**Hand-over after the customer visit: arc welding robot**

The customer hires out welding cells to steel fabricators. It owns the machines, runs them with its own crews and pays for every repair. It wants a six-axis robot arm for MIG/MAG welding of frames and brackets. With the dealers' forecast we need 1,500 a year.

**The work**
- 6 kg at the tool flange, its centre up to 150 mm ahead of the flange and 100 mm off the axis.
- 1,450 mm reach from the turning axis to the wrist's centre.
- Seams lie 600 to 1,100 mm above the floor and 700 to 1,000 mm from that axis, with the torch pointing down.
- It serves tables all round: at least 300° of swing.
- At least 120°/s on the three big axes, and 400°/s for spinning the torch.
- Repeats within ±0.1 mm.

**The place**
- Grinding dust, spatter and splashes: IP54.
- A footing of at most 650 mm square, and 320 kg complete with a full wire spool.
- Some arms go on the customer's own frames: four 18 mm holes on a 300 mm square.

**What it must take**
- The torch mounts in stock: 80 mm across and 66 inside, centred by a 40 mm bore, with six 6 mm holes and one of 4 mm on a 55 mm circle. The 26 mm torch cable enters through the bore. The torch is live.
- 15 kg spools with a 52 mm bore, carried on the machine.
- Our separate cabinet with 220 V servo drives.

**Upkeep**
- 7,000 running hours before a main gearbox is opened.
- Site fitters change motors and wearing parts without taking the arm apart.

**Price:** about 9,000 dollars without cabinet and power source, so a works cost near 5,500.

**Our means:** a general machine works with gear cutting, heat treatment, grinding, sheet metal, welding, paint and electronics assembly, and regular suppliers of castings, forgings, mouldings, extrusions, rubber and precision grinding.

# The design

## What the seams and the payload ask

With J6 upright, the wrist's centre stands 715 mm above the nozzle's mouth, taken here as the seam's height, and the neck's bend leans the nozzle by 22°. A seam at 1,100 therefore puts it at 1,815. The links are 170 mm from J1 to J2, 575 to J3, and 200 up and 680 along to J5. That gives √(200² + 680²) = 709, and a reach of 170 + 575 + 709 = 1,454 mm.

I estimate 67 kg outboard of J2, payload and feeder included, with its centre 0.74 m out at full stretch: 67 × 9.81 × 0.74 = 486 N m to hold. About J3 it is 49 × 9.81 × 0.31 = 149 N m. At J5 the payload's lever is √(284² + 100²) = 301 mm, so 6 × 9.81 × 0.301 = 18 N m, plus about 2 for the wrist.

## Choices that fix the layout

| Question | Taken | Alternative | Why it loses |
|---|---|---|---|
| Height | 620 mm pedestal, J2 at 1,040 | Feet on the floor, J2 at 420 | The wrist must rise 1,395 above J2; the links give 1,284 |
| Gears of J1 to J3 | Our own cycloid reducers, 190 and 145 mm | Strain wave units | A 142 mm unit bears 180 N m; by the cube of the diameter, 1,030 N m needs about 254 mm, and it is bought |
| J1 motor | Beside the axis | On the axis | It fills the middle, where the cables pass |
| Wrist motors | At the forearm's root, with belts | J6 motor behind the flange | It blocks the torch cable |
| J1 cables | Once round a pan, then up | Straight up a 134 mm tube | 167° / 0.134 m = 1,250°/m; the cables bear 360 |

The price favours making the reducers and using the same large unit at J1 and J2. J1 differs in its planets and a centre gear.

## Torque, axis by axis

| Axis | Motor | Ratio | Rated / peak, N m | Holding, N m | Speed, °/s |
|---|---|---|---|---|---|
| J1 | 1.5 kW | 127 | 457 / 1,030 | none | 145 |
| J2 | 1.5 kW | 121 | 494 / 1,030 | 486 | 133 |
| J3 | 750 W | 121 | 218 / 410 | 149 | 145 |
| J4 | 400 W | 80 | 66 / 180 | 20 | 217 |
| J5 | 100 W | 100 | 22 / 54 | 20 | 172 |
| J6 | 100 W | 49 | 10 / 27 | 6 | 500 |

Rated torque is motor torque × ratio × efficiency; at J2, 4.8 × 121 × 0.85. J6 runs its motor at 500/6 × 49.1 = 4,090 rpm, under the permitted 5,000.

## Reducers that keep the torch on the seam

Each has 40 pins, two 39-lobe discs in opposite phase and two cranks. Lost motion decides the finish: lobes are ground, and pins are chosen for a 0.005 mm gap. The cranks run in taper rollers and carry the discs on roller cages. A ground shim preloads the main bearings by 0.03.

Sixteen M8 screws on 175 mm hold the large housing: 16 × 17 kN × 0.12 × 0.0875 = 2,860 N m. Six M12 at radius 47 hold its carrier: 6 × 40 kN × 0.12 × 0.047 = 1,350 N m. The dowel beside each pin housing's pilot has a radial slot, so that the two don't fight over the centre.

## Passing a cable through the wrist

J4 and J6 use bought hollow strain wave units. J6's belt drives a mitre pair on the J5 axis, then a shaft beside the torch cable and a spur pair. The cable tube at J6 has a 35 mm bore for the 26 mm cable. A laminate ring and cup insulate the torch from the flange.

## Materials and processes at 1,500 a year

Iron is 2.7 times as heavy as aluminium, and J2 has no torque to spare, so the four links from J2 to J6 are cast in aluminium. Below J2, weight costs no holding torque and iron is cheaper. Sand cores give closed, hollow links without costly dies. They ask for 1.5° of draft and 2.5 mm of stock on machined faces.

| Pieces | Material | Process |
|---|---|---|
| Base; turret | Cast iron; ductile iron | Sand cast, milled |
| Upper arm, elbow, forearm, wrist | Aluminium A356 | Sand cast over cores, milled |
| Pedestal | Mild steel S235 | Laser-cut plates, sawn tube, welded, top faced |
| Pin housings, carriers, hold flanges | 42CrMo4 | Turned, drilled or milled, bearing seats ground |
| Cycloid discs | 100Cr6 | Milled, hardened, ground |
| Cranks and gears | 16MnCr5 | Turned, case-hardened; teeth hobbed, seats ground |
| J4 and bevel shafts, trunnion, spacer, clamp ring, cable tubes, tool flange | C45 | Turned |
| J1 stop pin | 42CrMo4 | Turned |
| Brackets, lids, plates, pan, preload shims | S235 | Laser-cut; brackets bent, shims ground |
| J4 gear cover | 6061-T6 | Laser-cut, seal seat milled |
| Forearm covers | PC-ABS V0 | Injection-moulded |
| Gaskets | NBR, foam | Die-cut |
| Torch and wire insulators | Phenolic laminate | Turned |
| Battery board | FR4 | Etched, assembled |

Motors with brakes and encoders, strain wave units, bearings, seals, belts, pulleys, mitre gears, buffers, connectors, feeder, spool holder and torch are bought.

## Stopping an overrun

Polyurethane buffers stand 2° beyond the ranges of J1, J2 and J3. At J1 about 240 J squeeze the rubber by 10 mm, with 24 kN on average and 48 kN at the end. This buffer sits on a replaceable pin, which is meant to bend before the iron base is hurt.

## Cables and hoses

Power, signal and earth run side by side through J1, clamped at both ends. The shortest is 1.15 m long between the clamps: 167° / 1.15 m = 145°/m. A hose takes the outer axes' leads on through the hollow upper arm to the elbow. The wrist motors' sleeve lies one and a half turns round the J4 shaft. Welding lead, gas hose and feeder lead run outside, where they are quickly changed.

## Building and mending it

The J1 reducer is built first. The turret goes on from above and the base from below, then the trunks, their loop and the pan. J2's reducer and motor, upper arm, elbow, J4 drive, forearm and wrist follow, and the welding gear comes last.

The J1 to J3 motors unscrew from outside with their pinions. Each holds its axis's brake, so the arm is propped before the J2 or J3 motor comes off. The wrist belts lie under two covers, and their motors slide 5.5 mm to free them. For the J4 belt the torch cable is first pulled out and the gear cover removed. Without its belt a wrist axis has no brake, so the torch, or for the J4 belt the bare wrist, is propped before any of the three comes off.

## Against the brief

In work J3 swings up by 115° and no farther: from 120° on, the outside leads would lie on the arm's rear edge, where the welding lead can chafe bare. The buffer meets its lug at 117°, and no seam needs the degrees beyond. A full overrun squeezes this buffer by 10 mm, which lets J3 reach about 123° and the leads touch the edge. That edge needs a guard, which isn't in the model yet; the leads are also looked over after an overrun. The robot can't be released until a trial at 115° shows all three leads clear of the edge.

| Target | Verdict |
|---|---|
| 6 kg at 150 and 100 mm | To be tested: rated torques exceed the holding loads, at J2 by only 2% |
| 1,450 mm reach | Met: 1,454 |
| Seams 600 to 1,100 high, 700 to 1,000 out | Met: the farthest needs 1,170 of 1,284 mm from J2, with the neck's 46 mm of offset turned inward |
| 300° swing | Met: 330° |
| 120 and 400°/s | Met by gearing: 133 or more, and 500 |
| ±0.1 mm | To be tested |
| IP54 | To be tested |
| 650 mm square footing | Met: 550; the connectors' hoods overhang it |
| 320 kg | To be weighed; estimate 282 |
| Frame holes, torch mount, 15 kg spool, 220 V drives | Met; on the customer's frames the base's two dowels need holes or are left out, and then a full overrun at J1 can shift the base in its bolt holes; this stays open until the customer says whether its frames may be drilled |
| 7,000 h | To be tested; estimate for the large crank bearings 8,000 h at 412 N m and 15 rpm, but 8,000 × (412 / 486)^(10/3) = 4,600 h at J2's full stretch, so its mean load in work must be worked out before release |
| Motors and wearing parts changed on site | Motors and belts: to be tested. Twisting cables: missed; the wrist motors' sleeve is coiled behind the forearm, which must come off, and J1's trunks are clamped under the base's deck, so the robot is lifted off its pedestal. Both need access openings |
| 1,500 a year | To be tested; lobe grinding depends on an outside supplier |
| Works cost | Not costed, and has to be, against the 5,500 dollars; own reducers, the shared large unit and sand castings serve it |

Weak spots:
- J2 can't hold full stretch all day with any margin. This stays open until the parts outboard of it are weighed; if they ask more than 494 N m, it needs a stronger motor or lighter links.
- The small carrier's six M8 screws give 6 × 17 kN × 0.12 × 0.033 = 404 N m by friction against a 410 peak; its dowel takes the rest, with a quarter less preload 107 / 0.033 = 3.2 kN.
- Software must bar the poses where the arm reaches itself or the pedestal.
- The twisting cables still need a life test.

design.py (build123d, millimetres) builds the pieces and their assembly, and ends with product, the parts list, where each made piece names the folder of its shop programs. Its other words: bodies: what moves as one, the first standing still; joins: how the copies of a body hold; joints: a tree, each at 0 in the pose drawn; couples: gears, screws, belts and cables; cables: drawn only; order: each copy with the way it comes from, and how far; show: about six seconds of the product at work; stands: false if it is held, hung or bolted down; mounted: what a wall, door or bench holds; yearly: how many are made in a year; spec: the ratings, loads, sizes and flows of such a product; drives: what moves each axis; tools: tool points with their payload; tolerances: datums, sizes and fits that matter, by piece. Part 1 of 5:

FILE: design.py
"""Six-axis arc welding robot, 6 kg, 1450 mm, on its pedestal, with spool, feeder and torch."""

import math
from contextlib import contextmanager
from functools import cache
from typing import NamedTuple

from build123d import *

# Each link is drawn with x forward, y to the robot's left and z up, about its own axis.

# ---------------------------------------------------------------- axes
STAND_H = 620  # floor to the feet
SHOULDER_X, SHOULDER_Z = 170, 420  # J1 to J2, feet to J2
ARM_L = 575  # J2 to J3
ELBOW_Z = 200  # J3 to the J4 line
FOREARM_L = 680  # J3 to J5, along that line
FLANGE_X = 134  # J5 to the tool flange
BASE_TURN = -90
POSE = {"J1": -90, "J2": 5.5, "J3": 3.5, "J4": 0, "J5": 81, "J6": 0}  # from: arm upright, forearm and torch level; plus swings forward and down
LIMITS = {"J1": (-165, 165), "J2": (-80, 150), "J3": (-115, 75), "J4": (-170, 170), "J5": (-115, 140), "J6": (-220, 220)}  # from -120 on, J3 would lay the outside leads on the arm's rear edge

# ---------------------------------------------------------------- features that many pieces share

# ISO metric threads: pitch, clearance hole, head diameter of a socket cap screw, its key
METRIC = {3: (0.5, 3.4, 5.5, 2.5), 4: (0.7, 4.5, 7, 3), 5: (0.8, 5.5, 8.5, 4), 6: (1, 6.6, 10, 5), 8: (1.25, 9, 13, 6), 10: (1.5, 11, 16, 8), 12: (1.75, 13.5, 18, 10), 16: (2, 18, 24, 14)}
DRAFT = 1.5
LEAD = 0.5  # lead-in chamfer of bores and spigots
SEAL_LEAD, SEAL_SLOPE = 2, math.tan(math.radians(30))  # of the lead-ins that an O-ring or a lip passes: length, slope
PILOT_PLAY = 0.04  # of a spigot in its bore, taken off the spigot
RV_PLAY = 0.1  # the same at the large pilots of the RV reducers
PRESS, BALL_PRESS = 0.03, 0.015  # in its bore: of a pin or a roller or main bearing, of a thin ball bearing
BACKLASH = 0.03  # taken off each gear's teeth
SHIFT = 0.3  # modules by which each pinion's teeth are moved out, and its wheel's in
DOWEL_L, SMALL_DOWEL = 20, (4, 12)  # each link is clocked to the next by a dowel, half in each: length at J1 to J3; size beyond
SLOT_ROOM, SLOT_PLAY = 0.02, 0.5  # of a dowel in its slot: across it, and each way along it
UP = (Align.CENTER, Align.CENTER, Align.MIN)
CUT = Mode.SUBTRACT


class Holes(NamedTuple):
    """A pattern of holes that go down from a plane. kind: drill, ream, tap (d is then the thread) or through."""
    plane: Plane
    points: list
    d: float
    depth: float
    kind: str = "through"
    sink: tuple = ()  # diameter and depth of a counterbore

    @property
    def drill_d(self):
        return round(self.d - METRIC[self.d][0] + 0.01, 1) if self.kind in ("tap", "tap through") else self.d

    @property
    def drill_depth(self):
        return self.depth + (3 * METRIC[self.d][0] if self.kind == "tap" else 0)

    def places(self, lift=0.0):
        return [self.plane.location * Pos(x, y, lift) for x, y in self.points]


def dowel_holes(plane, points, d=SMALL_DOWEL[0], length=SMALL_DOWEL[1]):
    return Holes(plane, points, d, length / 2 + 1, "ream")


class DowelSlot(NamedTuple):
    """For the dowel beside a pilot. It points at the plane's origin, so that the pilot centres and the dowel only clocks."""
    plane: Plane
    point: tuple
    d: float
    depth: float = DOWEL_L / 2 + 1

    @property
    def outline(self):
        outward = math.degrees(math.atan2(self.point[1], self.point[0]))
        return [(*polar(way * SLOT_PLAY, outward, self.point), (self.d + SLOT_ROOM) / 2) for way in (-1, 1)]


def zero_mark(plane, depth=2):
    """At an axis's zero, the marks of its two links stand side by side. They tell the motor's turn, and its encoder the rest."""
    return Holes(plane, [(0, 0)], 3, depth, "drill")


def polar(r, angle, about=(0, 0)):
    return about[0] + r * math.cos(math.radians(angle)), about[1] + r * math.sin(math.radians(angle))


def circle_of(d, count, start=0.0, about=(0, 0)):
    return [polar(d / 2, start + k * 360 / count, about) for k in range(count)]


def corners_of(w, h, about=(0, 0)):
    return [(about[0] + i * w / 2, about[1] + j * h / 2) for i, j in ((1, 1), (-1, 1), (-1, -1), (1, -1))]


def top(z, x=0, y=0):
    return Plane((x, y, z), (1, 0, 0), (0, 0, 1))


def under(z, x=0, y=0):
    return Plane((x, y, z), (1, 0, 0), (0, 0, -1))


def left(y, x=0, z=0):
    """A face that looks to the robot's left; its own axes are -x and z."""
    return Plane((x, y, z), (-1, 0, 0), (0, 1, 0))


def right(y, x=0, z=0):
    """A face that looks to the robot's right; its own axes are x and z."""
    return Plane((x, y, z), (1, 0, 0), (0, -1, 0))


def front(x, y=0, z=0):
    """A face that looks forward; its own axes are y and z."""
    return Plane((x, y, z), (0, 1, 0), (1, 0, 0))


def rear(x, y=0, z=0):
    """A face that looks back; its own axes are -y and z."""
    return Plane((x, y, z), (0, -1, 0), (-1, 0, 0))


def flipped(points):
    return [(-x, *rest) for x, *rest in points]


def moved(circles, x, y):
    return [(u + x, v + y, *r) for u, v, *r in circles]


def broken(profile):
    """A turned profile of (diameter, z) or (diameter, z, chamfer), with its chamfers worked in."""
    out = []
    for before, (d, z, *edge), after in zip(profile[-1:] + profile[:-1], profile, profile[1:] + profile[:1]):
        for other in (before, after) if edge else ():
            run = math.hypot((other[0] - d) / 2, other[1] - z)
            out.append((d + (other[0] - d) * edge[0] / run, z + (other[1] - z) * edge[0] / run))
        out += [] if edge else [(d, z)]
    return out


def spun(profile, at=Plane.XY):
    section = Face(Wire.make_polygon([(d / 2, 0, z) for d, z in broken(profile)]))
    return at.location * Solid.revolve(section, 360, Axis.Z)


def turn(profile, at=Plane.XY, mode=Mode.ADD):
    """Revolves a profile about the plane's normal."""
    add(spun(profile, at), mode=mode)


def rod(d, z0, z1, at=Plane.XY):
    return Solid.make_cylinder(d / 2, abs(z1 - z0), at.offset(min(z0, z1)))


def ring(bore, d, z0, z1, edge=0.0):
    return [(a, z, edge) if edge and a else (a, z) for a, z in ((bore, z0), (d, z0), (d, z1), (bore, z1))]


def seat(steps, at, sealed=False):
    """Cuts a stepped bore down from a plane: (diameter, depth) from the mouth inward, with a lead-in; sealed: an O-ring passes it."""
    long, wide = (SEAL_LEAD, SEAL_LEAD * SEAL_SLOPE) if sealed else (LEAD, LEAD)
    profile, z = [(0, 0), (steps[0][0] + 2 * wide, 0)], -long
    for d, depth in steps:
        profile, z = profile + [(d, z), (d, -depth)], -depth
    turn(profile + [(0, z)], at, CUT)


def drill(*patterns):
    """Cuts patterns of holes; blind ones end in the drill's point, threads are at their major diameter."""
    tools = []
    for h in patterns:
        mouth = [(h.sink[0], 0), (h.sink[0], -h.sink[1]), (h.d, -h.sink[1])] if h.sink else [(h.d, 0)]
        pilot = [(h.drill_d, -h.depth), (h.drill_d, -h.drill_depth)] if h.kind == "tap" else []
        point = 0 if "through" in h.kind else h.drill_d / 2 / math.tan(math.radians(70))
        tool = spun([(0, 0), *mouth, (h.d, -h.depth), *pilot, (0, -h.drill_depth - point)])
        tools += [at * tool for at in h.places()]
    add(tools, mode=CUT)


def hull(circles):
    """The face inside a band laid anticlockwise round circles (x, y, r): a negative r is a hollow, 0 a sharp corner."""
    runs, edges = [], []
    for (x, y, r), (u, v, s) in zip(circles, circles[1:] + circles[:1]):
        side = math.atan2(v - y, u - x) - math.acos((r - s) / math.hypot(u - x, v - y))
        runs.append((side, Vector(x + r * math.cos(side), y + r * math.sin(side)), Vector(u + s * math.cos(side), v + s * math.sin(side))))
    for (x, y, r), (came, _, arrival), (side, start, end) in zip(circles, runs[-1:] + runs[:-1], runs):
        if r:
            half = came + ((side - came) % math.tau if r > 0 else -((came - side) % math.tau)) / 2
            edges.append(Edge.make_three_point_arc(arrival, (x + r * math.cos(half), y + r * math.sin(half)), start))
        edges.append(Edge.make_line(start, end))
    return Face(Wire(edges))


def cornered(points):
    """The circles of an anticlockwise polygon with rounded corners (x, y, r), for hull."""
    circles = []
    for before, (x, y, r), after in zip(points[-1:] + points[:-1], points, points[1:] + points[:1]):
        a, b = (Vector(p[0] - x, p[1] - y).normalized() for p in (before, after))
        centre = Vector(x, y) + (a + b) * (r / abs(a.cross(b).Z))
        circles.append((centre.X, centre.Y, r if b.cross(a).Z > 0 else -r))
    return circles


def oblong(x0, x1, y0, y1, r):
    return [(x1 - r, y1 - r, r), (x0 + r, y1 - r, r), (x0 + r, y0 + r, r), (x1 - r, y0 + r, r)]


def inset(circles, by):
    return [(x, y, r - by) for x, y, r in circles]


def prism(circles, at, height, draft=0.0, edge=0.0):
    """An outline (one circle, or several for hull) raised from a plane, with draft and a rounded far edge."""
    face = at.location * (hull(circles) if len(circles) > 1 else Face(Wire.make_circle(circles[0][2], top(0, *circles[0][:2]))))
    way = at.z_dir * height
    solid = Solid.extrude(face, way)
    if draft:
        sides = [f for f in solid.faces() if abs(f.normal_at().dot(at.z_dir)) < 0.5]
        solid = solid.draft(sides, at if height > 0 else at.reverse(), draft)
    return solid.fillet(edge, solid.faces().sort_by(Axis(at.origin, way))[-1].edges()) if edge else solid


def shift(teeth):
    return SHIFT if teeth < 25 else -SHIFT


def toothed(module, teeth):
    """An involute spur gear's outline, 20 degrees, with a tooth on +x."""
    pitch, tip, thicker = module * teeth / 2, tip_d(module, teeth) / 2, 2 * module * shift(teeth) * math.tan(math.radians(20)) - BACKLASH
    base, root = pitch * math.cos(math.radians(20)), tip - 2.25 * module
    involute = lambda r: math.degrees(math.tan(t := math.acos(min(base / r, 1))) - t)
    half = lambda r: 90 / teeth + math.degrees(thicker / 2 / pitch) + involute(pitch) - involute(r)
    foot, edges = max(base, root), []
    for k in range(teeth):
        at = lambda r, side, k=k: polar(r, k * 360 / teeth + side * half(r))
        flank = lambda side: [at(r, side) for r in (foot, (3 * foot + 2 * tip) / 5, tip)]
        edges += [Edge.make_three_point_arc(*flank(-1)), Edge.make_three_point_arc(at(tip, -1), at(tip, 0), at(tip, 1)), Edge.make_three_point_arc(*flank(1)[::-1])]
        edges += [Edge.make_line(at(root, side), at(foot, side)) for side in (-1, 1) if foot > root]
        edges.append(Edge.make_three_point_arc(at(root, 1), polar(root, (k + 0.5) * 360 / teeth), at(root, -1, k + 1)))
    return Face(Wire(edges))


def hob(module, teeth, z0, z1):
    """Cuts the gaps between teeth into a blank."""
    gaps = Face(Wire.make_circle(module * (teeth / 2 + 2)), [toothed(module, teeth).outer_wire()])
    extrude(Pos(0, 0, z0) * gaps, z1 - z0, dir=(0, 0, 1), mode=CUT)


def tip_d(module, teeth):
    return module * (teeth + 2 + 2 * shift(teeth))


def swell(circles, y0, y1, edge=0.0, parting=0.0):
    """A side outline (x, z) drawn out to y0 and y1, with draft both ways from the parting."""
    halves = [prism(circles, right(parting), parting - y, DRAFT, edge) for y in (y0, y1) if y != parting]
    return halves[0].fuse(halves[1]) if len(halves) > 1 else halves[0]


def taper(*sections):
    """A straight loft through side outlines: (y, circles)."""
    return Solid.make_loft([(right(y).location * hull(circles)).outer_wire() for y, circles in sections], ruled=True)


def skim(circles, at, height=12):
    """Machines a face: takes off what stands over the plane inside the outline."""
    add(prism(circles, at, height), mode=CUT)


def mill_slots(*slots):
    add([prism(s.outline, s.plane, -s.depth) for s in slots], mode=CUT)


def disc(d, x=0, y=0):
    return [(x, y, d / 2)]

# ---------------------------------------------------------------- RV reducers: z runs from the output face toward the motor

PINS = 40  # the discs have one lobe fewer
SPUR_RATIO = 3  # from the input pinion to the planets
RV_RATIO = 1 + PINS * SPUR_RATIO  # 121
LOBE_GAP, LOBE_RELIEF = 0.005, 0.03  # between the ground flanks and the pins, which are chosen by grade to give it; more at tips and roots, which carry nothing
CAGE_PLAY = 0.006  # of an eccentric in its roller cage, also chosen by grade
THRUST_T = 1  # of the hardened washers that keep the cages on a crank
CRANK_SHIM, CRANK_PRELOAD = 0.5, 0.02  # behind each crank's upper bearing, chosen to preload the pair by so much
MAIN_SHIM, MAIN_PRELOAD = 1, 0.03  # under the hold flange's shoulder, ground to suit each unit's measured gap and to preload the main bearings by so much
POST_SPAN = 26  # degrees to each side of a carrier post's middle
CASE_Z = 4  # the carrier stands so far out of the pin housing
CASE_SCREWS = 16
OUTPUT_DOWEL = 36  # degrees from a crank
BORE_CLIPS = {32: (33.7, 1.2), 35: (37, 1.5)}  # DIN 472: groove, thickness
PLANET_PRESS, CONE_PRESS = 0.02, 0.015  # of a crank in its planet's bore and in its bearings; all are ground
PLANET_KEY, KEY_SUNK, KEY_START = (3, 3), 1.8, 0.5  # DIN 6885 A, as long as the planet is wide, tight in both, in line with the throw and with a tooth: section; depth in the crank; how far it reaches past the shoulder
PORT_THREAD = 8  # of J1's outlet, and of the plugged holes in the base's deck
CRANK_PORT, PORT_SINK = 12, (18, 3.5)  # under each crank, for the anvil that backs it while its planet is pressed on: thread; counterbore for its plug's collar


class RV(NamedTuple):
    d: float  # over the flange
    pilot: float
    flange: tuple  # from, to
    circle: float  # of the flange's screws
    screw: int  # of the flange and the posts
    bearing: tuple  # main bearing: bore, outside, width
    seal: tuple
    pin_circle: float
    pin: float
    throw: float
    disc: float  # thickness
    module: float
    sun: int  # teeth of the input pinion
    journal: tuple  # taper roller bearing at each end of a crank: bore, outside, width
    washer: int  # outside of the thrust washers
    cage: tuple  # roller cage on an eccentric
    post: tuple  # radius, width
    dowel: int
    bore: float  # through the carrier
    disc_bore: float
    output: tuple  # radius, thread, depth
    clip: int  # a crank's end, under its planet and circlip
    face: float  # width of the planets
    lip: float  # shoulder of the hold flange

    planet = property(lambda s: SPUR_RATIO * s.sun)
    crank_r = property(lambda s: s.module * (s.sun + s.planet) / 2)
    band = property(lambda s: (s.flange[0] + s.bearing[2], s.flange[0] + s.bearing[2] + 2 * s.disc + 1))  # where pins and discs lie
    band_d = property(lambda s: s.pin_circle - s.pin / 10)
    groove = property(lambda s: (s.flange[1] + 5, s.flange[1] + 8.15))  # of the O-ring
    case_top = property(lambda s: s.band[1] + s.bearing[2])
    hold_top = property(lambda s: s.case_top + s.lip)
    planet_z = property(lambda s: s.hold_top + 1)
    cranks = property(lambda s: circle_of(2 * s.crank_r, 2))
    cups = property(lambda s: (s.band[0] + 0.2 - THRUST_T - s.journal[2], s.band[1] - 0.2 + THRUST_T + s.journal[2]))  # backs of a crank's two bearings
    cup_clip = property(lambda s: s.cups[1] + CRANK_SHIM - CRANK_PRELOAD)  # underside of the circlip behind the upper one
    case_dowel = property(lambda s: [(0, s.circle / 2)])
    output_dowel = property(lambda s: [polar(s.output[0], OUTPUT_DOWEL)])


RV_LARGE = RV(190, 160, (14, 38), 175, 8, (120, 150, 16), (130, 150, 8), 138, 6, 1.25, 10, 1.25, 16, (15, 35, 11.75), 28, (24, 34, 10), (44, 18), 8, 38, 41, (47, 12, 20), 12, 8, 7)
RV_SMALL = RV(145, 122, (12, 32), 133, 6, (85, 110, 13), (95, 110, 7), 101, 4, 0.85, 8, 0.8, 15, (12, 32, 10.75), 26, (22, 30, 8), (29.5, 13), 5, 12, 13, (33, 8, 15), 10, 6, 4)
CORD, MOTOR_CORD, SQUEEZED = 2.5, 1.5, 0.8  # O-rings of the reducers and of the motors; what is left of a rubber seal's thickness when fitted
CENTRE_BEARING = (45, 58, 7)  # 6809, of the J1 centre gear
WAVE_SPRING = (52.5, 57.5, 0.5, 1.5, 4)  # on the upper one, which floats: bore, outside, strip, fitted height, waves


def case_profile(s):
    (z0, z1), (b0, b1), spigot, bore = s.flange, s.band, s.pilot - RV_PLAY, s.bearing[1] - PRESS
    outside = [(bore, CASE_Z + 1), (bore + 2 * SEAL_SLOPE, CASE_Z), (s.pilot, CASE_Z, LEAD), (s.pilot, z0), (s.d, z0, 1), (s.d, z1, 1), (spigot, z1)]
    cord = [(spigot, s.groove[0]), (s.pilot - 4, s.groove[0]), (s.pilot - 4, s.groove[1]), (spigot, s.groove[1])]
    return outside + cord + [(spigot, s.case_top, 1), (bore, s.case_top, LEAD), (bore, b1), (s.band_d, b1), (s.band_d, b0), (bore, b0)]


def case_holes(s):
    return Holes(top(s.flange[1]), circle_of(s.circle, CASE_SCREWS, 180 / CASE_SCREWS), METRIC[s.screw][1], s.flange[1] - s.flange[0])


def case_dowel_hole(s):
    return Holes(top(s.flange[1]), s.case_dowel, s.dowel, s.flange[1] - s.flange[0], "ream through")


def pin_seats(s):
    return Holes(top(s.band[1]), circle_of(s.pin_circle, PINS), s.pin, s.band[1] - s.band[0], "ream through")


@cache
def make_pin_housing(s):
    with BuildPart() as housing:
        turn(case_profile(s))
        drill(case_holes(s), case_dowel_hole(s), pin_seats(s))
    return housing.part


def posts(s, room=0.0):
    """The outline of the carrier's two posts, or of the windows that they pass."""
    with BuildSketch() as sketch:
        for middle in (90, 270):
            SlotArc(Edge.make_circle(s.post[0], start_angle=middle - POST_SPAN, end_angle=middle + POST_SPAN), s.post[1] + 2 * room)
    return sketch.sketch


def post_points(s):
    return [polar(s.post[0], middle + side * POST_SPAN) for middle in (90, 270) for side in (-1, 1)]


def carrier_profile(s):
    rebate = [(s.bore, SQUEEZED * CORD, LEAD), (s.bore + 6, SQUEEZED * CORD), (s.bore + 6, 0)]  # for the O-ring against the link
    cone = s.flange[0] - CASE_Z - s.seal[2] + 1  # it opens the output seal's lip
    return [*rebate, (s.seal[0], 0, 1), (s.seal[0], s.flange[0] - cone), (s.seal[0] - 2 * cone * SEAL_SLOPE, s.flange[0]), (s.bearing[0], s.flange[0]), (s.bearing[0], s.band[0], LEAD), (s.bore, s.band[0])]


def output_points(s):
    return [polar(s.output[0], middle + side * 30) for middle in (90, 270) for side in (-1, 0, 1)]


def carrier_holes(s):
    return {"output": Holes(under(0), output_points(s), *s.output[1:], "tap"),
            "posts": Holes(top(s.band[1]), post_points(s), s.screw, 2 * s.screw + 1, "tap"),
            "dowels": dowel_holes(top(s.band[1]), circle_of(2 * s.post[0], 2, 90), s.dowel, DOWEL_L),
            "output dowel": dowel_holes(under(0), [polar(s.output[0], -OUTPUT_DOWEL)], s.dowel, DOWEL_L),
            "ports": Holes(under(0), s.cranks, CRANK_PORT, s.cups[0] - 1, "tap through", PORT_SINK)}


def cup_seat(s):
    """Of a crank's lower bearing, with room for the rollers' cage."""
    depth = s.band[0] - s.cups[0]
    return [(s.journal[1] - PRESS, depth), (s.journal[1] - 6, depth + 1)]


GREASE_PORT = RV_LARGE.cranks[1]  # J1 is filled through this port, at the lowest point of its grease room; all others are plugged


@cache
def make_carrier(s):
    with BuildPart() as carrier:
        turn(carrier_profile(s))
        extrude(Pos(0, 0, s.band[0]) * posts(s), s.band[1] - s.band[0], dir=(0, 0, 1))
        for x, y in s.cranks:
            seat(cup_seat(s), top(s.band[0], x, y))
        drill(*carrier_holes(s).values())
    return carrier.part


def hold_profile(s):
    z0, z1, z2, (_, d, b) = s.band[1], s.case_top + MAIN_SHIM, s.hold_top, CENTRE_BEARING
    middle = [(d - BALL_PRESS, z2, LEAD), (d - BALL_PRESS, z2 - b), (d - 4, z2 - b), (d - 4, z2 - b - 0.5), (s.bore + 2, z2 - b - 0.5), (s.bore + 2, z0)] if s is RV_LARGE else [(s.bore, z2, LEAD), (s.bore, z0)]
    return [(s.bearing[0], z0, LEAD), (s.bearing[0], z1), (s.bearing[0] + 7, z1), (s.bearing[0] + 7, z2, LEAD), *middle]


def hold_holes(s):
    at, thick = top(s.hold_top), s.hold_top - s.band[1]
    return {"screws": Holes(at, post_points(s), METRIC[s.screw][1], thick, sink=(METRIC[s.screw][2] + 1, s.screw)),
            "dowels": Holes(at, circle_of(2 * s.post[0], 2, 90), s.dowel, thick, "ream through")}


def cup_bore(s):
    """Of a crank's upper bearing. It goes right through, so that it is ground in line with the carrier's seat while the two are dowelled and screwed together."""
    return [(s.journal[1] - PRESS, s.hold_top - s.band[1])]


def cup_groove(s):
    """Diameter, from, to."""
    d, thick = BORE_CLIPS[s.journal[1]]
    return d, s.cup_clip - 0.1, s.cup_clip + thick


@cache
def make_hold_flange(s):
    with BuildPart() as flange:
        turn(hold_profile(s))
        for x, y in s.cranks:
            seat(cup_bore(s), top(s.hold_top, x, y))
            add(rod(*cup_groove(s), top(0, x, y)), mode=CUT)
        drill(*hold_holes(s).values())
    return flange.part


def thrust_washer(s):
    return s.journal[0], s.washer, THRUST_T


def crank_shim(s):
    return s.journal[1] - 10, s.journal[1], CRANK_SHIM


@cache
def make_preload_shim(s):
    with BuildPart() as shim:
        turn(ring(s.bearing[0] + 0.4, s.bearing[0] + 8, 0, MAIN_SHIM + MAIN_PRELOAD))
    return shim.part


def lobes(s, stock=0.0):
    """The shortened epicycloid that rolls on the pins, as ten arcs a lobe."""
    def point(t):
        way = Vector(*polar(s.pin_circle / 2, t)) - Vector(*polar(s.throw, PINS * t))
        normal = (Vector(*polar(s.pin_circle / 2, t)) - Vector(*polar(s.throw * PINS, PINS * t))).normalized()
        lever = way.cross(normal).Z / (s.throw * (PINS - 1))
        return way - normal * (s.pin / 2 - stock + LOBE_GAP + LOBE_RELIEF * (1 - lever**2)**2)
    marks = [(k + f) * 360 / (PINS - 1) for k in range(PINS - 1) for f in (-0.04, 0.04, 0.085, 0.13, 0.2, 0.33, 0.67, 0.8, 0.87, 0.915)]
    return Wire([Edge.make_three_point_arc(point(a), point((a + b) / 2), point(b)) for a, b in zip(marks, marks[1:] + [marks[0] + 360])])


def disc_holes(s):
    return Holes(top(s.disc), circle_of(0.73 * s.pin_circle, 2, 32) + circle_of(0.73 * s.pin_circle, 2, -32), 6.6, s.disc)


def disc_room(s):
    return round(s.throw + 1)


@cache
def make_cycloid_disc(s):
    with BuildPart() as disc:  # hardened, then its bores are ground, and its lobes are jig-ground from them
        extrude(Face(lobes(s)), s.disc, dir=(0, 0, 1))
        extrude(posts(s, disc_room(s)), s.disc, dir=(0, 0, 1), mode=CUT)
        Hole(s.disc_bore / 2)
        with Locations(*s.cranks):
            Hole(s.cage[1] / 2)
        drill(disc_holes(s))  # they hold it down for milling, and let grease through
    return disc.part


CLIP_GROOVE = {10: 9.6, 12: 11.5}  # DIN 471, 1.3 wide
CONE_FRONT, CUP_FRONT = 0.75, 1.75  # by which the two rings of a taper roller bearing are narrower than the whole


def crank_levels(s):
    """Foot, start, middle and end of the eccentrics, start and end of the planet's seat, tip."""
    b0, b1 = s.band
    return s.cups[0] + CONE_FRONT, b0 + 0.2, (b0 + b1) / 2, b1 - 0.2, s.planet_z, s.planet_z + s.face + 0.05, s.planet_z + s.face + 3


def crank_profile(s):
    foot, _, _, _, start, end, tip = crank_levels(s)
    planet_seat, groove = [(s.clip + PLANET_PRESS, start), (s.clip + PLANET_PRESS, end)], [(CLIP_GROOVE[s.clip], end), (CLIP_GROOVE[s.clip], end + 1.3), (s.clip - 0.05, end + 1.3)]
    return [(0, foot), (s.journal[0] + CONE_PRESS, foot, LEAD), (s.journal[0] + CONE_PRESS, start, 0.3), *planet_seat, *groove, (s.clip - 0.05, tip, LEAD), (0, tip)]


def key_floor(s):
    """Of a crank's keyseat, from its round end toward the tip."""
    return front(s.clip / 2 - KEY_SUNK, 0, s.planet_z - KEY_START)


def key_outline(length):
    r = PLANET_KEY[0] / 2
    return [(0, r, r), (0, length - r, r)]


@cache
def make_crankshaft(s):
    _, z0, z1, z2, z3, _, tip = crank_levels(s)
    with BuildPart() as crank:
        turn(crank_profile(s))
        add([rod(s.cage[0], z0, z1, top(0, s.throw)), rod(s.cage[0], z1, z2, top(0, -s.throw))])
        skim(key_outline(tip - z3 + PLANET_KEY[0]), key_floor(s))
    return crank.part


PLANET_KEYWAY = PLANET_KEY[1] - KEY_SUNK + 0.2  # beyond the bore


def planet_profile(s, teeth):
    return [(s.clip, 0, 0.3), (tip_d(s.module, teeth), 0), (tip_d(s.module, teeth), s.face), (s.clip, s.face, 0.3)]


@cache
def make_planet_gear(s, teeth):
    with BuildPart() as gear:  # the keyway lies under a tooth, so it goes on in phase, either way up
        turn(planet_profile(s, teeth))
        hob(s.module, teeth, 0, s.face)
        Box(s.clip / 2 + PLANET_KEYWAY, PLANET_KEY[0], s.face, align=(Align.MIN, Align.CENTER, Align.MIN), mode=CUT)
    return gear.part

# ---------------------------------------------------------------- standard parts

@cache
def make_cap_screw(d, length):
    _, _, head, key = METRIC[d]
    with BuildPart() as screw:
        turn([(0, -length), (d, -length, d / 12), (d, 0), (head, 0), (head, d, d / 10), (0, d)])
        with BuildSketch(top(d)):
            RegularPolygon(key / 2, 6, major_radius=False)
        extrude(amount=-0.55 * d, mode=CUT)
    return screw.part


@cache
def make_set_screw(d, length):
    with BuildPart() as screw:
        turn([(0, -length), (d, -length, 0.12 * d), (d, 0), (0, 0)])
        with BuildSketch():
            RegularPolygon(d / 4, 6, major_radius=False)
        extrude(amount=-0.48 * d, mode=CUT)
    return screw.part


def hexagon(across, height):
    with BuildPart() as head:
        with BuildSketch():
            RegularPolygon(across / 2, 6, major_radius=False)
        extrude(amount=height)
        turn([(0, 0), (across, 0), (1.16 * across, 0.064 * across), (1.16 * across, height - 0.064 * across), (across, height), (0, height)], mode=Mode.INTERSECT)
    return head.part


@cache
def make_hexagon_bolt(length):
    with BuildPart() as bolt:
        add(hexagon(24, 10))
        turn([(0, -length), (16, -length, 0.6), (16, 0), (0, 0)])
    return bolt.part


@cache
def make_nut(d, across, height):
    with BuildPart() as nut:
        add(hexagon(across, height))
        Hole(d / 2)
    return nut.part


@cache
def make_ring(bore, d, height):
    """A washer or a spacer."""
    with BuildPart() as washer:
        turn(ring(bore, d, 0, height))
    return washer.part


@cache
def make_grease_plug(d):
    with BuildPart() as plug:
        turn([(0, -8), (d, -8, 0.8), (d, 0), (d + 4, 0), (d + 4, 3, 0.4), (0, 3)])
        with BuildSketch(top(3)):
            RegularPolygon(d / 4, 6, major_radius=False)
        extrude(amount=-5, mode=CUT)
    return plug.part


@cache
def make_bush(hole, bore, length):
    """A rubber cable entry; its collar lies on z = 0."""
    with BuildPart() as bush:
        turn([(bore, -length), (hole, -length, 0.8), (hole, 0), (hole + 5, 0), (hole + 5, 3, 1), (bore, 3, 0.8) if bore else (0, 3)])
    return bush.part


@cache
def make_lead_bush(*leads):
    """A slit entry that grips each lead (x, y, d) in a hole of its own."""
    with BuildPart() as bush:
        add(make_bush(LEAD_BUSH[0], 0, LEAD_BUSH[1]))
        add([rod(d, -20, 20, top(0, x, y)) for x, y, d in leads], mode=CUT)
    return bush.part


@cache
def make_planet_key(s):
    with BuildPart() as key:
        add(prism(key_outline(s.face), top(0), PLANET_KEY[1]))
    return key.part


GREASE_TUBE, FITTING_L, NIPPLE = 6, 18, (12, 22)  # J1's grease line; length of its fitting; its nipple's thread and length


@cache
def make_grease_fitting():
    with BuildPart() as fitting:  # tightened by a key through its bore
        turn([(4, -8), (CRANK_PORT, -8, 0.6), (CRANK_PORT, 0), (15, 0), (15, FITTING_L, 1), (GREASE_TUBE, FITTING_L), (GREASE_TUBE, 4), (4, 4)])
        with BuildSketch():
            RegularPolygon(2.05, 6, major_radius=False)
        extrude(amount=4, mode=CUT)
    return fitting.part


@cache
def make_grease_nipple():
    d, length = NIPPLE
    with BuildPart() as nipple:  # its check ball is not drawn
        add(hexagon(14, 5))
        turn([(0, -length), (10, -length, 1), (10, -10), (d, -10, 0.6), (d, 0), (6.5, 0), (6.5, 7), (4.5, 8.5), (6.5, 10.5), (4, 13), (0, 13)])
        turn([(0, -length), (GREASE_TUBE, -length), (GREASE_TUBE, -9), (4, -9), (4, 4), (2.5, 4), (2.5, 13), (0, 13)], mode=CUT)
    return nipple.part


@cache
def make_face_seal(bore, d, b):
    with BuildPart() as seal:  # its lip is bent back by 1
        turn([(bore, 0), (d, 0), (d, b - 2.5), (bore + 3, b - 2.5), (d - 0.5, b + 0.4), (d - 1.5, b + 1), (bore, b - 2)])
    return seal.part


@cache
def make_end_seal(d, b):
    with BuildPart() as seal:
        turn([(0, -1), (d + 3, -1), (d + 3, 0), (d, 0), (d, b, 0.4), (d - 3, b), (d - 3, 0.5), (0, 0.5)])
    return seal.part


@cache
def make_pin(d, length):
    with BuildPart() as pin:
        turn(ring(0, d, 0, length, 0.3))
    return pin.part


@cache
def make_outer_ring(bore, d, b):
    wall = (d - bore) / 2
    with BuildPart() as outer:
        turn([(d - 0.6 * wall, 0), (d, 0, 0.3), (d, b, 0.3), (d - 0.6 * wall, b)])
        with Locations((0, 0, b / 2)):
            Torus((bore + d) / 4, 0.29 * wall, mode=CUT)
    return outer.part


@cache
def make_inner_ring(bore, d, b):
    """With its row of balls."""
    wall = (d - bore) / 2
    with BuildPart() as inner:
        turn([(bore, 0, 0.3), (bore + 0.6 * wall, 0), (bore + 0.6 * wall, b), (bore, b, 0.3)])
        with Locations((0, 0, b / 2)):
            Torus((bore + d) / 4, 0.29 * wall - 0.03)
    return inner.part


@cache
def make_roller_cage(bore, d, b):
    with BuildPart() as cage:
        turn([(bore + CAGE_PLAY, 1), (bore + 1, 1), (bore + 1, 0), (d, 0, 0.3), (d, b, 0.3), (bore + 1, b), (bore + 1, b - 1), (bore + CAGE_PLAY, b - 1)])
    return cage.part


def raceway(d, z):
    """Of a taper roller bearing's cup, whose back lies on z = 0."""
    return d - 8.5 + 2 * z * math.tan(math.radians(13)), z


@cache
def make_taper_cup(bore, d, b):
    with BuildPart() as outer:
        turn([raceway(d, 0), (d, 0, 0.6), (d, b - CUP_FRONT, 0.3), raceway(d, b - CUP_FRONT)])
    return outer.part


@cache
def make_taper_cone(bore, d, b):
    """With its rollers."""
    with BuildPart() as inner:
        turn([(bore, CONE_FRONT, 0.3), (bore + 4, CONE_FRONT), raceway(d - CAGE_PLAY, 1.5), raceway(d - CAGE_PLAY, b - CUP_FRONT), (bore + 9, b - 1), (bore + 9, b), (bore, b, 0.6)])
    return inner.part


@cache
def make_wave_washer(bore, d, strip, height, waves):
    """It is twice as high when it is free."""
    wave = lambda r: Edge.make_spline([(*polar(r, a), (height - strip) / 2 * (1 + math.cos(math.radians(waves * a)))) for a in range(0, 360, 9)], periodic=True)
    with BuildPart() as washer:
        extrude(Face.make_surface_from_curves(wave(bore / 2), wave(d / 2)), strip, dir=(0, 0, 1))
    return washer.part


SERRATED_T, TERMINAL_T, TERMINAL_END = 0.6, 1, (13.7, 0, 2.8)  # the last: where the wire leaves a ring terminal


@cache
def make_serrated_washer():
    with BuildPart() as washer:
        turn(ring(5.3, 10, 0, SERRATED_T))
        with PolarLocations(5, 11):
            Box(2.4, 0.4, 2, mode=CUT)
    return washer.part


@cache
def make_ring_terminal():
    end, _, r = TERMINAL_END
    with BuildPart() as terminal:
        add([prism([(0, 0, 4.75), (7, 0, 2)], top(0), TERMINAL_T), rod(2 * r, end - 6.2, end, front(0, 0, r))])
        add(rod(5.3, 0, TERMINAL_T), mode=CUT)
    return terminal.part


@cache
def make_shaft_seal(bore, d, b):
    """The air side lies on z = 0."""
    wall = (d - bore) / 2
    section = [(0.93, 0), (1, 0.1), (1, 1), (0.75, 1), (0.72, 0.3), (0.4, 0.3), (0.45, 0.9), (0.2, 0.95), (0, 0.72), (0.2, 0.3), (0.2, 0)]
    with BuildPart() as seal:
        turn([(bore + 2 * wall * r, b * z) for r, z in section])
    return seal.part


@cache
def make_o_ring(bore, cord):
    with BuildPart() as seal:
        Torus((bore + cord) / 2, cord / 2)
    return seal.part


@cache
def make_circlip(d):
    groove = CLIP_GROOVE[d]
    with BuildPart() as clip:
        with BuildSketch():
            with Locations((0, -0.3)):
                Circle(groove / 2 + 1.6)
            with Locations((-1.9, groove / 2 + 1.5), (1.9, groove / 2 + 1.5)):
                Circle(1.7)
                Circle(0.7, mode=CUT)
            Circle(groove / 2, mode=CUT)
            Rectangle(1, d, align=(Align.CENTER, Align.MIN), mode=CUT)
        extrude(amount=1)
    return clip.part


@cache
def make_bore_circlip(d):
    groove, thick = BORE_CLIPS[d]
    with BuildPart() as clip:
        with BuildSketch():
            Circle(groove / 2)
            with Locations((0, 0.6)):
                Circle(groove / 2 - 2.7, mode=CUT)
            with Locations(*[polar(groove / 2 - 3.2, 90 + side * 24) for side in (-1, 1)]):
                Circle(2.4)
                Circle(1.25, mode=CUT)
            Rectangle(8, d, align=(Align.CENTER, Align.MIN), mode=CUT)
        extrude(amount=thick)
    return clip.part

# ---------------------------------------------------------------- servo motors: z along the shaft, the flange's face on z = 0, plugs on +y

class Servo(NamedTuple):
    size: float  # square of the flange
    length: float  # with brake and encoder
    pilot: float
    circle: float
    screw: int
    flange: float
    shaft: tuple  # diameter, length from the face
    key: tuple  # width, length, or none where the shaft has a flat
    watts: int
    torque: float  # rated, N m; three times as much at peak
    grams: int

    bolts = property(lambda s: circle_of(s.circle, 4, 45))
    boss = property(lambda s: 3 if s.size > 40 else 2.5)
    seat = property(lambda s: [(s.pilot + 4, SQUEEZED * MOTOR_CORD), (s.pilot + PILOT_PLAY, 4)])  # O-ring and pilot


SERVO_110 = Servo(110, 205, 95, 130, 8, 12, (19, 35), (6, 22), 1500, 4.8, 7400)  # J1, J2
SERVO_80 = Servo(80, 165, 70, 90, 6, 8, (16, 30), (5, 18), 750, 2.4, 3400)  # J3
SERVO_60 = Servo(60, 155, 50, 70, 5, 7, (14, 30), (5, 16), 400, 1.27, 1700)  # J4
SERVO_40 = Servo(40, 105, 30, 46, 4, 5, (8, 25), (), 100, 0.32, 650)  # J5, J6


# ---------------------------------------------------------------- strain wave units: z toward the output, their seat on z = 0

class Wave(NamedTuple):
    d: float  # over the flange
    flange: tuple  # from, to
    circle: float
    screw: int
    count: int
    body: float
    ends: tuple  # of the body
    output: tuple  # diameter, z of its face, diameter of its pilot recess
    taps: tuple  # in the output: circle, thread, count
    bore: float
    input: tuple  # diameter, z of its end
    ratio: int
    torque: int  # rated, N m
    grams: int
    dowel_at: float = 0  # degrees, on the circle of the output's threads

    bolts = property(lambda s: circle_of(s.circle, s.count, 180 / s.count))
    output_holes = property(lambda s: Holes(top(s.output[1]), circle_of(s.taps[0], s.taps[2], 180 / s.taps[2]), s.taps[1], 2 * s.taps[1], "tap"))
    dowel = property(lambda s: dowel_holes(top(s.output[1]), [polar(s.taps[0] / 2, s.dowel_at)]))


WAVE_J4 = Wave(142, (-10, 0), 131, 5, 12, 118, (-18, 38), (104, 46, 60), (92, 5, 12), 48, (68, -24), 50, 76, 3400)
WAVE_J5 = Wave(84, (-7, 0), 74, 4, 8, 64, (-7, 12), (44, 17, 20), (32, 4, 6), 0, (8, -27.5), 100, 24, 520)
WAVE_J6 = Wave(112, (0, 10), 93, 4, 8, 82, (-23, 10), (68, 15, 44), (55, 4, 6), 39, (44, -37), 30, 15, 1150, 14)
WAVE_PILOT = 2  # depth of the pilots at their outputs

# ---------------------------------------------------------------- toothed belts
BELT_PITCH, BELT_W = 3, 9  # HTD 3M


class Belt(NamedTuple):
    teeth: int
    motor: int  # teeth of the two pulleys
    wheel: int
    height: float  # of the motor over the J4 line
    side: int  # the forearm's left or right

    radii = property(lambda s: [n * BELT_PITCH / math.tau for n in (s.motor, s.wheel)])
    free = property(lambda s: (s.teeth - (s.motor + s.wheel) / 2) * BELT_PITCH)
    span = property(lambda s: (s.free + math.sqrt(s.free**2 - 8 * (s.radii[0] - s.radii[1])**2)) / 4)
    x = property(lambda s: FOREARM_L - math.sqrt(s.span**2 - s.height**2))


J4_BELT, J5_BELT, J6_BELT = Belt(150, 56, 90, 0, 1), Belt(215, 24, 24, 64, -1), Belt(251, 30, 20, 69, 1)


# ---------------------------------------------------------------- end stops of J1, J2 and J3: cast lugs meet polyurethane buffers, which take an overrun at full speed and load in half their length
STOP_OVER, STOP_Y = 2, -63  # degrees beyond a range; y of the buffers of J2 and J3


class Stop(NamedTuple):
    reach: float  # of the buffers from the axis
    lug: tuple  # on the upper arm: degrees from its +x, and to each side
    buffer: tuple  # diameter, length
    stud: tuple  # thread, length
    boss: float  # thickness behind each buffer

    half = property(lambda s: s.buffer[0] / 2 + 0.5)  # of the width of lug and bosses


J2_STOP, J3_STOP = Stop(120, (100, 9), (35, 40), (8, 12), 30), Stop(89, (-85, 8), (25, 20), (6, 10), 24)


def lug_outline(s):
    """Its flanks point at the axis, and so meet the buffers squarely."""
    return cornered([(*polar(s.reach + out * s.half, s.lug[0] + side * s.lug[1]), 4) for out, side in ((-1, -1), (1, -1), (1, 1), (-1, 1))])


def buffer_seats(s, turns, about=(0, 0)):
    """The planes that an axis's two buffers stand on, x outward; turns: how far the lug goes each way, anticlockwise seen from the right."""
    seats = []
    for way, end in zip((-1, 1), sorted(turns)):
        angle = s.lug[0] + end + way * (s.lug[1] + STOP_OVER)
        (x, z), (u, w) = polar(s.buffer[1], angle + 90 * way, polar(s.reach, angle, about)), polar(1, angle)
        seats.append(Plane((x, STOP_Y, z), (u, 0, w), (way * w, 0, -way * u)))
    return seats


def beside_seat(at, half, z0, z1, r):
    """A side outline that reaches half to each side of a buffer's axis, and from z0 to z1 along it."""
    corners = [at.from_local_coords((x, 0, z)) for x, z, _ in oblong(-half, half, z0, z1, r)]
    return [(p.X, p.Z, r) for p in corners][::1 if at.y_dir.Y > 0 else -1]


def stop_bosses(s, seats):
    return [swell(beside_seat(at, s.half + 1, -s.boss, STOCK + 1, 4), STOP_Y - s.half, 0) for at in seats]


def seat_cut(s, at):
    return beside_seat(at, s.half + 1 + SIDE_CUT / 2, 0, SIDE_CUT + 0.02, SIDE_CUT / 2)


def stud_holes(s, seats):
    return {f"buffer {k + 1}": Holes(at, [(0, 0)], s.stud[0], s.stud[1] + 2, "tap") for k, at in enumerate(seats)}


@cache
def make_stud_buffer(s):
    (d, length), (stud, depth) = s.buffer, s.stud
    with BuildPart() as buffer:  # bonded to a steel plate with a stud
        turn([(0, -depth), (stud, -depth, 0.6), (stud, 0), (d, 0), (d, length, 2), (0, length)])
    return buffer.part


J1_SHANK, J1_NECK = (32, 48), (20, 31)  # diameter, length; the neck bends before the base's boss is hurt, and the pin lifts out
J1_BUFFER, J1_BUFFER_BORE = (40, 60, J1_NECK[1]), 19.5  # it is stretched over the neck
J1_PIN_PROFILE = [(0, -J1_SHANK[1]), (J1_SHANK[0] - PILOT_PLAY, -J1_SHANK[1], 1), (J1_SHANK[0] - PILOT_PLAY, -3, LEAD), (J1_NECK[0], -3, 2.5), (*J1_NECK, 1.5), (0, J1_NECK[1])]

@cache
def make_j1_stop_pin():
    with BuildPart() as pin:
        turn(J1_PIN_PROFILE)
    return pin.part


@cache
def make_j1_buffer():
    w, length, h = J1_BUFFER
    with BuildPart() as buffer:
        add(prism(oblong(-w / 2, w / 2, -length / 2, length / 2, 4), top(0), h))
        Hole(J1_BUFFER_BORE / 2)
    return buffer.part


# ---------------------------------------------------------------- castings
STOCK = 2.5  # on machined faces of castings
SIDE_CUT = 19.05  # faces that are milled with this cutter's side end in its radius

# ---------------------------------------------------------------- base: z = 0 under the feet
DRUM_D, DRUM_H = 336, 124
FOOT_SQUARE, FOOT_T, FOOT_HOLE = 300, 20, 18
BOX_X, BOX_W, BOX_H = -245, 250, 118  # connector box
BASE_WALL = 10
DECK, DECK_FILLET = (58, 76), 4  # underside and top; at the foot of the carrier's seat
DRAIN_AZIMUTHS = {"left drain": 110, "right drain": -110}  # what gets under the turret's skirt runs off the deck to the outside
J1_Z = 78  # output face of the J1 reducer
BOSS_Z = 50  # under the screws that hold its carrier
PILOT_DEPTH = 3  # of a carrier in its link
BOX_WINDOW = oblong(-104, 104, 20, 98, 10)
PLATE_SCREWS = [(y, z) for y in (-112, -38, 38, 112) for z in (12, 106)]
J1_STOP, STOP_BOSS = (-200, 0), (-227, 68, 32)  # the boss inside the box that holds its pin and the earth screws: rear face, underside, half width
STOP_SEAT, STOP_PAD = DRUM_H - 2, oblong(-29, 42, -32, 32, 5)  # the buffer lies in a groove across a pad, which keeps it square
STOP_GROOVE = oblong(-J1_BUFFER[0] / 2 - 0.1, J1_BUFFER[0] / 2 + 0.1, -44, 44, 10)
FITTING_ROOM = 18  # round the fitting in the carrier's grease port
BASE_DOWELS = [(128, 128), (-128, -128)]  # in the pedestal
J1_MARK_X = 15
TRUNKS = [(12, -8), (10, 4), (4, 12)]  # power, signal and earth pass J1 side by side: diameter, place across the row
TRUNK_CLAMP, CLAMP_SCREWS = (50, 16, 20), [(-20.5, 0), (20.5, 0)]  # it grips them on each side of J1
LOOP_R, LOOP_FLOOR, LOOP_ENDS = 125, 8, (20, 90)  # their loop under the deck: radius; z of its pan; azimuth at which it leaves the tube, and of its clamp
LOOP_POSTS = circle_of(288, 4, 45)  # they carry the pan and keep the loop off the wall

BASE_HOLES = {
    "feet": Holes(under(0), corners_of(FOOT_SQUARE, FOOT_SQUARE), FOOT_HOLE, FOOT_T + STOCK),
    "carrier": Holes(under(BOSS_Z), output_points(RV_LARGE), METRIC[12][1], J1_Z - BOSS_Z + PILOT_DEPTH + STOCK),
    "carrier dowel": dowel_holes(top(J1_Z), RV_LARGE.output_dowel, RV_LARGE.dowel, DOWEL_L),
    "dowels": dowel_holes(under(0), BASE_DOWELS, RV_LARGE.dowel, DOWEL_L),
    "stop lock": Holes(rear(STOP_BOSS[0]), [(0, 92)], 5, J1_STOP[0] - J1_SHANK[0] / 2 - STOP_BOSS[0] + 1, "tap through"),
    "fitting": Holes(under(BOSS_Z), [GREASE_PORT], FITTING_ROOM, J1_Z - BOSS_Z),
    "nipple": Holes(right(-BOX_W / 2), [(-205, 34)], NIPPLE[0], BASE_WALL + 5, "tap through"),
    "earth": Holes(rear(STOP_BOSS[0]), [(-21, 92), (21, 92), (-21, 77)], 5, 10, "tap"),
    "mark": zero_mark(left(164.5, J1_MARK_X, DRUM_H - 8)),
    "plate": Holes(rear(BOX_X), PLATE_SCREWS, 5, 10, "tap"),
    "hold-down": Holes(top(DECK[1]), circle_of(240, 4, 45), PORT_THREAD, DECK[1] - DECK[0], "tap through"),  # for milling; plugs then shut the cable room
    **{name: Holes(front(0).rotated((0, 0, azimuth)).offset(DRUM_D / 2), [(0, DECK[1] + 3.5)], 6.6, 24) for name, azimuth in DRAIN_AZIMUTHS.items()},
    "clamp": Holes(under(DECK[0], *polar(LOOP_R, LOOP_ENDS[1])).rotated((0, 0, LOOP_ENDS[1])), CLAMP_SCREWS, 5, 11.5, "tap"),
    "posts": Holes(under(DECK[0]), LOOP_POSTS, 4, 10, "tap"),
}


@cache
def base_outer():
    reach, floor = math.hypot(FOOT_SQUARE, FOOT_SQUARE) / 2, top(-STOCK)
    with BuildPart() as foot:  # a lug between two sloping ribs
        add(prism([(reach, 0, 29), (120, 42, 20), (120, -42, 20)], floor, 80, DRAFT))
        turn([(0, -10), (500, -10), (500, FOOT_T - 4), (DRUM_D - 20, 72), (0, 72)], mode=Mode.INTERSECT)
        add(prism([(reach + 25, 0, 17), (150, 20, 20), (150, -20, 20)], top(81), FOOT_T + STOCK - 81, DRAFT, 3), mode=CUT)
    with BuildPart() as outer:
        with PolarLocations(0, 4, 45):
            add(foot.part)
        add(prism(disc(DRUM_D), floor, DRUM_H + STOCK, DRAFT, 3))
        add(prism(oblong(BOX_X - 2 * STOCK, -60, -BOX_W / 2, BOX_W / 2, 8), floor, BOX_H + STOCK, DRAFT, 4))
        add(prism(oblong(150, DRUM_D / 2 + 7, -12, 12, 8), floor, DRUM_H - 2, DRAFT, 3))  # the rib at the front
        add(prism(STOP_PAD, top(BOX_H - 1, *J1_STOP), DRUM_H + 1 - BOX_H, DRAFT))
        add(prism(disc(DRUM_D - 2 * BASE_WALL - 7), top(DRUM_H + 1), DECK[1] - DRUM_H - 1, 2, 8), mode=CUT)
        add(prism(disc(RV_LARGE.seal[0] + 26), top(DECK[1] - 2), J1_Z + PILOT_DEPTH + STOCK - DECK[1] + 2, 3))
        fillet(outer.edges().filter_by(GeomType.CIRCLE).filter_by_position(Axis.Z, DECK[1] - 0.1, DECK[1] + 0.1).sort_by_distance((0, 0, DECK[1]))[0], DECK_FILLET)
    return outer.part


@cache
def base_room():
    """The cable way under the deck and the inside of the box."""
    with BuildPart() as room:
        add(prism(oblong(BOX_X + 16, -100, BASE_WALL + 2 - BOX_W / 2, BOX_W / 2 - BASE_WALL - 2, 12), top(8), BOX_H - 18, DRAFT, 5))
        add(rod(DRUM_D - 4, DECK[0] - 3, DRUM_H), mode=CUT)
        add(prism(BOX_WINDOW, rear(BOX_X - 2 * STOCK - 20), -50))
        add(prism(oblong(STOP_BOSS[0], -150, -STOP_BOSS[2], STOP_BOSS[2], 6), top(STOP_BOSS[1]), BOX_H - STOP_BOSS[1]), mode=CUT)
        add(prism(disc(DRUM_D - 2 * BASE_WALL), top(-STOCK), DECK[0] + STOCK, DRAFT, 6))
        add(prism(disc(RV_LARGE.seal[0] + 12), top(DECK[0] + 1), BOSS_Z - STOCK - DECK[0] - 1, 20), mode=CUT)
    return room.part


BASE_BORE = 50  # for the harness


@cache
def make_base():
    with BuildPart() as base:
        add(base_outer())
        add(base_room(), mode=CUT)
        skim(disc(700), under(0))
        skim(disc(RV_LARGE.seal[0] + 20), under(BOSS_Z))
        skim(disc(RV_LARGE.seal[0] + 40), top(J1_Z + PILOT_DEPTH))
        seat([(RV_LARGE.seal[0] + RV_PLAY, PILOT_DEPTH), (BASE_BORE, 40)], top(J1_Z + PILOT_DEPTH))
        for x, y in corners_of(FOOT_SQUARE, FOOT_SQUARE):
            skim(disc(32, x, y), top(FOOT_T), 30)
        skim(oblong(-140, 140, -20, 140, 1), rear(BOX_X))
        skim(STOP_GROOVE, top(STOP_SEAT, *J1_STOP))
        seat([J1_SHANK], top(STOP_SEAT, *J1_STOP))
        drill(*BASE_HOLES.values())
    return base.part


# ---------------------------------------------------------------- turret: drawn about J1, at the base's heights
SKIRT_D, SKIRT_Z, SKIRT_TOP = 350, 127, 221
RING_D, RING_Y = 192, (-45, 60)  # round J2
ARM_Y = RING_Y[0] - RV_LARGE.flange[1]  # output faces of the J2 and J3 reducers
J2_MOTOR_Y = 50
J1_SEAT = J1_Z + RV_LARGE.flange[1]
J1_WHEEL, J1_CENTRE, J1_PLANET = 122, 46, 18  # teeth
J1_RATIO = J1_WHEEL / RV_LARGE.sun * (1 + PINS * J1_PLANET / J1_CENTRE)  # 127
J1_MOTOR_AZIMUTH = 105
J1_MOTOR = polar(RV_LARGE.module * (J1_WHEEL + RV_LARGE.sun) / 2, J1_MOTOR_AZIMUTH)
PAD_Z = 232  # under the J1 motor and the spool's bracket
GEAR_ROOF = 184
BOX_FLOOR = 202
TUBE_SEAL = (38, 52, 7)
TRAY = (-222, 44, -126, 27, 156, 266)  # the cable box behind the column: x, y, z
LID_SCREWS = [(x, y) for x in (-205, -92, 22) for y in (-118, 20)]
TRAY_MOUTH = oblong(TRAY[0] + 13, TRAY[1] - 12, TRAY[2] + 14, TRAY[3] - 13, 14)
BRACKET_SCREWS = [(-24, 152), (14, 152)]
HOSE_D, WRIST_HOSE_D = 22, 12  # the main harness, and the sleeve round the four leads of J5 and J6
HOSE_BUSH, TUBE_BUSH, LEAD_BUSH = (30, HOSE_D, 12), (35, 32, 8), (22, 8)  # hole, bore, length; the last has a bore for each lead
TUBE_ROOM = 23  # from J1 to the cable box's wall, which turns round the standing tube and its bush
LARGE_LEADS, SMALL_LEADS = [(-4, 0, 8), (4, 0, 6)], [(-3.5, 0, 6), (3.5, 0, 5)]  # power and encoder: place in the bush, diameter
J2_SEATS = buffer_seats(J2_STOP, [-end for end in LIMITS["J2"]], (SHOULDER_X, SHOULDER_Z))
BLOCK_L, BLOCK_H, BLOCK_FOOT, BLOCK_SCREWS = 66, 20, 4, [(-28, 0), (28, 0)]  # plug blocks: length, height with their plugs, thickness under their screws
TRAY_PAD, TRAY_PAD_Z, TRAY_BLOCK = oblong(-114, -24, -103, -50, 6), 210, (-74, -64)  # on the box's floor, under the plug block and the earth screws
TRAY_EARTHS = [(-101, -92), (-56, -90), (-34, -92)]  # beside the hose
TRUNK_BEND, TRUNK_AZIMUTH = 42, 200  # out of the J1 tube the trunks bend into their clamp
CLAMP_RIB_Z, CLAMP_RIB_ENDS = 237, (-38, CLAMP_SCREWS[1][0])  # it stands on a rib that runs out from the box's wall
CLAMP_RIB = top(CLAMP_RIB_Z, *polar(TRUNK_BEND + TRUNK_CLAMP[1] / 2, TRUNK_AZIMUTH)).rotated((0, 0, TRUNK_AZIMUTH + 90))
J1_OUTLET = rear(-86, J1_MOTOR[1], 222)  # for old grease, from the top of the pinion's room to the open air
J1_LUG_X = 210
RIM_PAD, RIM_Y = oblong(J1_MARK_X - 36, J1_MARK_X + 36, SKIRT_Z + 1, SKIRT_Z + 22, 4), SKIRT_D / 2 + 2  # a flat on the skirt's rim
TRAY_PORT = (-84, 234)  # x, z where it leaves the right wall
COLUMN = [(SHOULDER_X, SHOULDER_Z, RING_D / 2 - 1), (66, 314, 14), (66, 182, 14), (186, 196, 28)]
BUTTRESS = [(0, 49, 211, 237, 189, 327), (30, 50, 210, 236, 190, 326), (132, 54, 76, 78, 196, 320)]  # under the J2 motor: y; x of its back, foot and head; z
PINION_ROOM, J1_MOTOR_FLOOR = 44, 158

TURRET_HOLES = {
    "J1 housing": Holes(under(J1_SEAT), case_holes(RV_LARGE).points, 8, 18, "tap"),
    "J1 motor": Holes(top(PAD_Z, *J1_MOTOR), SERVO_110.bolts, 8, 15, "tap"),
    "bracket": Holes(top(PAD_Z), BRACKET_SCREWS, 8, 15, "tap"),
    "lid": Holes(top(TRAY[5]), LID_SCREWS, 5, 11, "tap"),
    "J2 housing": Holes(right(RING_Y[0], SHOULDER_X, SHOULDER_Z), case_holes(RV_LARGE).points, 8, 18, "tap"),
    "J2 motor": Holes(left(J2_MOTOR_Y, SHOULDER_X, SHOULDER_Z), SERVO_110.bolts, 8, 15, "tap"),
    "port": Holes(right(TRAY[2]), [TRAY_PORT], HOSE_BUSH[0], 16),
    "grease": Holes(left(J2_MOTOR_Y + STOCK, SHOULDER_X, SHOULDER_Z), circle_of(138, 4), 10, 28.5, "tap through"),
    "J1 outlet": Holes(J1_OUTLET, [(0, 0)], PORT_THREAD, 12, "tap"),
    "J1 passage": Holes(J1_OUTLET, [(0, 0)], 6.8, J1_MOTOR[0] - PINION_ROOM / 2 - J1_OUTLET.origin.X + 1),
    "block": Holes(top(TRAY_PAD_Z, *TRAY_BLOCK), BLOCK_SCREWS, 4, 9, "tap"),
    "earth": Holes(top(TRAY_PAD_Z), TRAY_EARTHS, 5, 10, "tap"),
    "clamp": Holes(CLAMP_RIB, CLAMP_SCREWS, 5, 12, "tap"),
    **stud_holes(J2_STOP, J2_SEATS),
    "fixture": Holes(top(SKIRT_TOP), [(-14, -140), (-100, 100), (88, -114)], 8.5, 24),  # they hold it down for milling
    "rim": Holes(left(RIM_Y, J1_MARK_X, SKIRT_Z + 11), [(-15, 0), (15, 0)], 5, 19, "tap through"),
    "J1 mark": zero_mark(left(RIM_Y, J1_MARK_X, SKIRT_Z + 6)),
    "J2 mark": zero_mark(front(SHOULDER_X + RING_D / 2 + 0.6, RING_Y[0] + 5, SHOULDER_Z)),
}
J1_SLOT = DowelSlot(under(J1_SEAT), (0, -RV_LARGE.circle / 2), RV_LARGE.dowel)
J2_SLOT = DowelSlot(right(RING_Y[0], SHOULDER_X, SHOULDER_Z), RV_LARGE.case_dowel[0], RV_LARGE.dowel)


@cache
def turret_outer():
    with BuildPart() as skirt:
        with BuildSketch(Plane.XZ):
            r = SKIRT_D / 2
            add(hull(cornered([(0, SKIRT_Z, 0), (r, SKIRT_Z, 0), (r, SKIRT_Z + 20, 7), (r - 7, SKIRT_Z + 26, 6), (r - 8, SKIRT_TOP - 9, 20), (0, SKIRT_TOP, 0)])))
        revolve(axis=Axis.Z)
    with BuildPart() as pad:
        add([swell(oblong(-88, 38, 195, PAD_Z + STOCK + 4, 5), 0, 170), swell(oblong(20, 64, 197, PAD_Z - 1, 5), 0, 168)])
        add(prism(disc(SKIRT_D - 18), top(180), 70, 0, 0), mode=Mode.INTERSECT)
    with BuildPart() as outer:
        add([skirt.part, pad.part, rod(RING_D + 2, J1_SEAT - STOCK, SKIRT_Z + 1)])
        add(swell(COLUMN, RING_Y[0] + 4, 46, 6))
        add(swell(disc(RING_D + 3, SHOULDER_X, SHOULDER_Z), RING_Y[0] - STOCK, RING_Y[1], 3))
        add(swell(oblong(150, J1_LUG_X, SKIRT_Z + 3, 190, 6), -12, 12, 3))  # the lug that meets the J1 buffer
        add(stop_bosses(J2_STOP, J2_SEATS))
        add(prism(RIM_PAD, right(RIM_Y - 18), -18, DRAFT, 1.5))
        add(swell(oblong(86, 106, 310, 358, 6), 0, 98, 3))  # the upright on the buttress
        add(taper(*[(y, cornered([(x, z0, 6), (foot, z0, 6), (head, z1, 6), (x, z1, 6)])) for y, x, foot, head, z0, z1 in BUTTRESS]))
        for x in (68, 146):  # ribs on the arm's side
            add(taper((-30, oblong(x - 9, x + 9, 190, 328, 6)), (-math.sqrt(160**2 - x**2), oblong(x - 6, x + 6, 196, 212, 5))))
        add(swell(oblong(TRAY[0], TRAY[1] - 1, TRAY[4], TRAY[5] + STOCK + 4, 8), *TRAY[2:4], 5))
        add(swell(oblong(0, TRAY[1] + 24, 180, TRAY[5] - 2, 8), TRAY[2] + 2, TRAY[3] - 2, 5))
        add(prism(disc(RING_D - 18, SHOULDER_X, SHOULDER_Z), right(RING_Y[1] + 1), RING_Y[1] + 1 - J2_MOTOR_Y - STOCK, 5, 3), mode=CUT)  # the J2 motor stands in a recess
    return outer.part
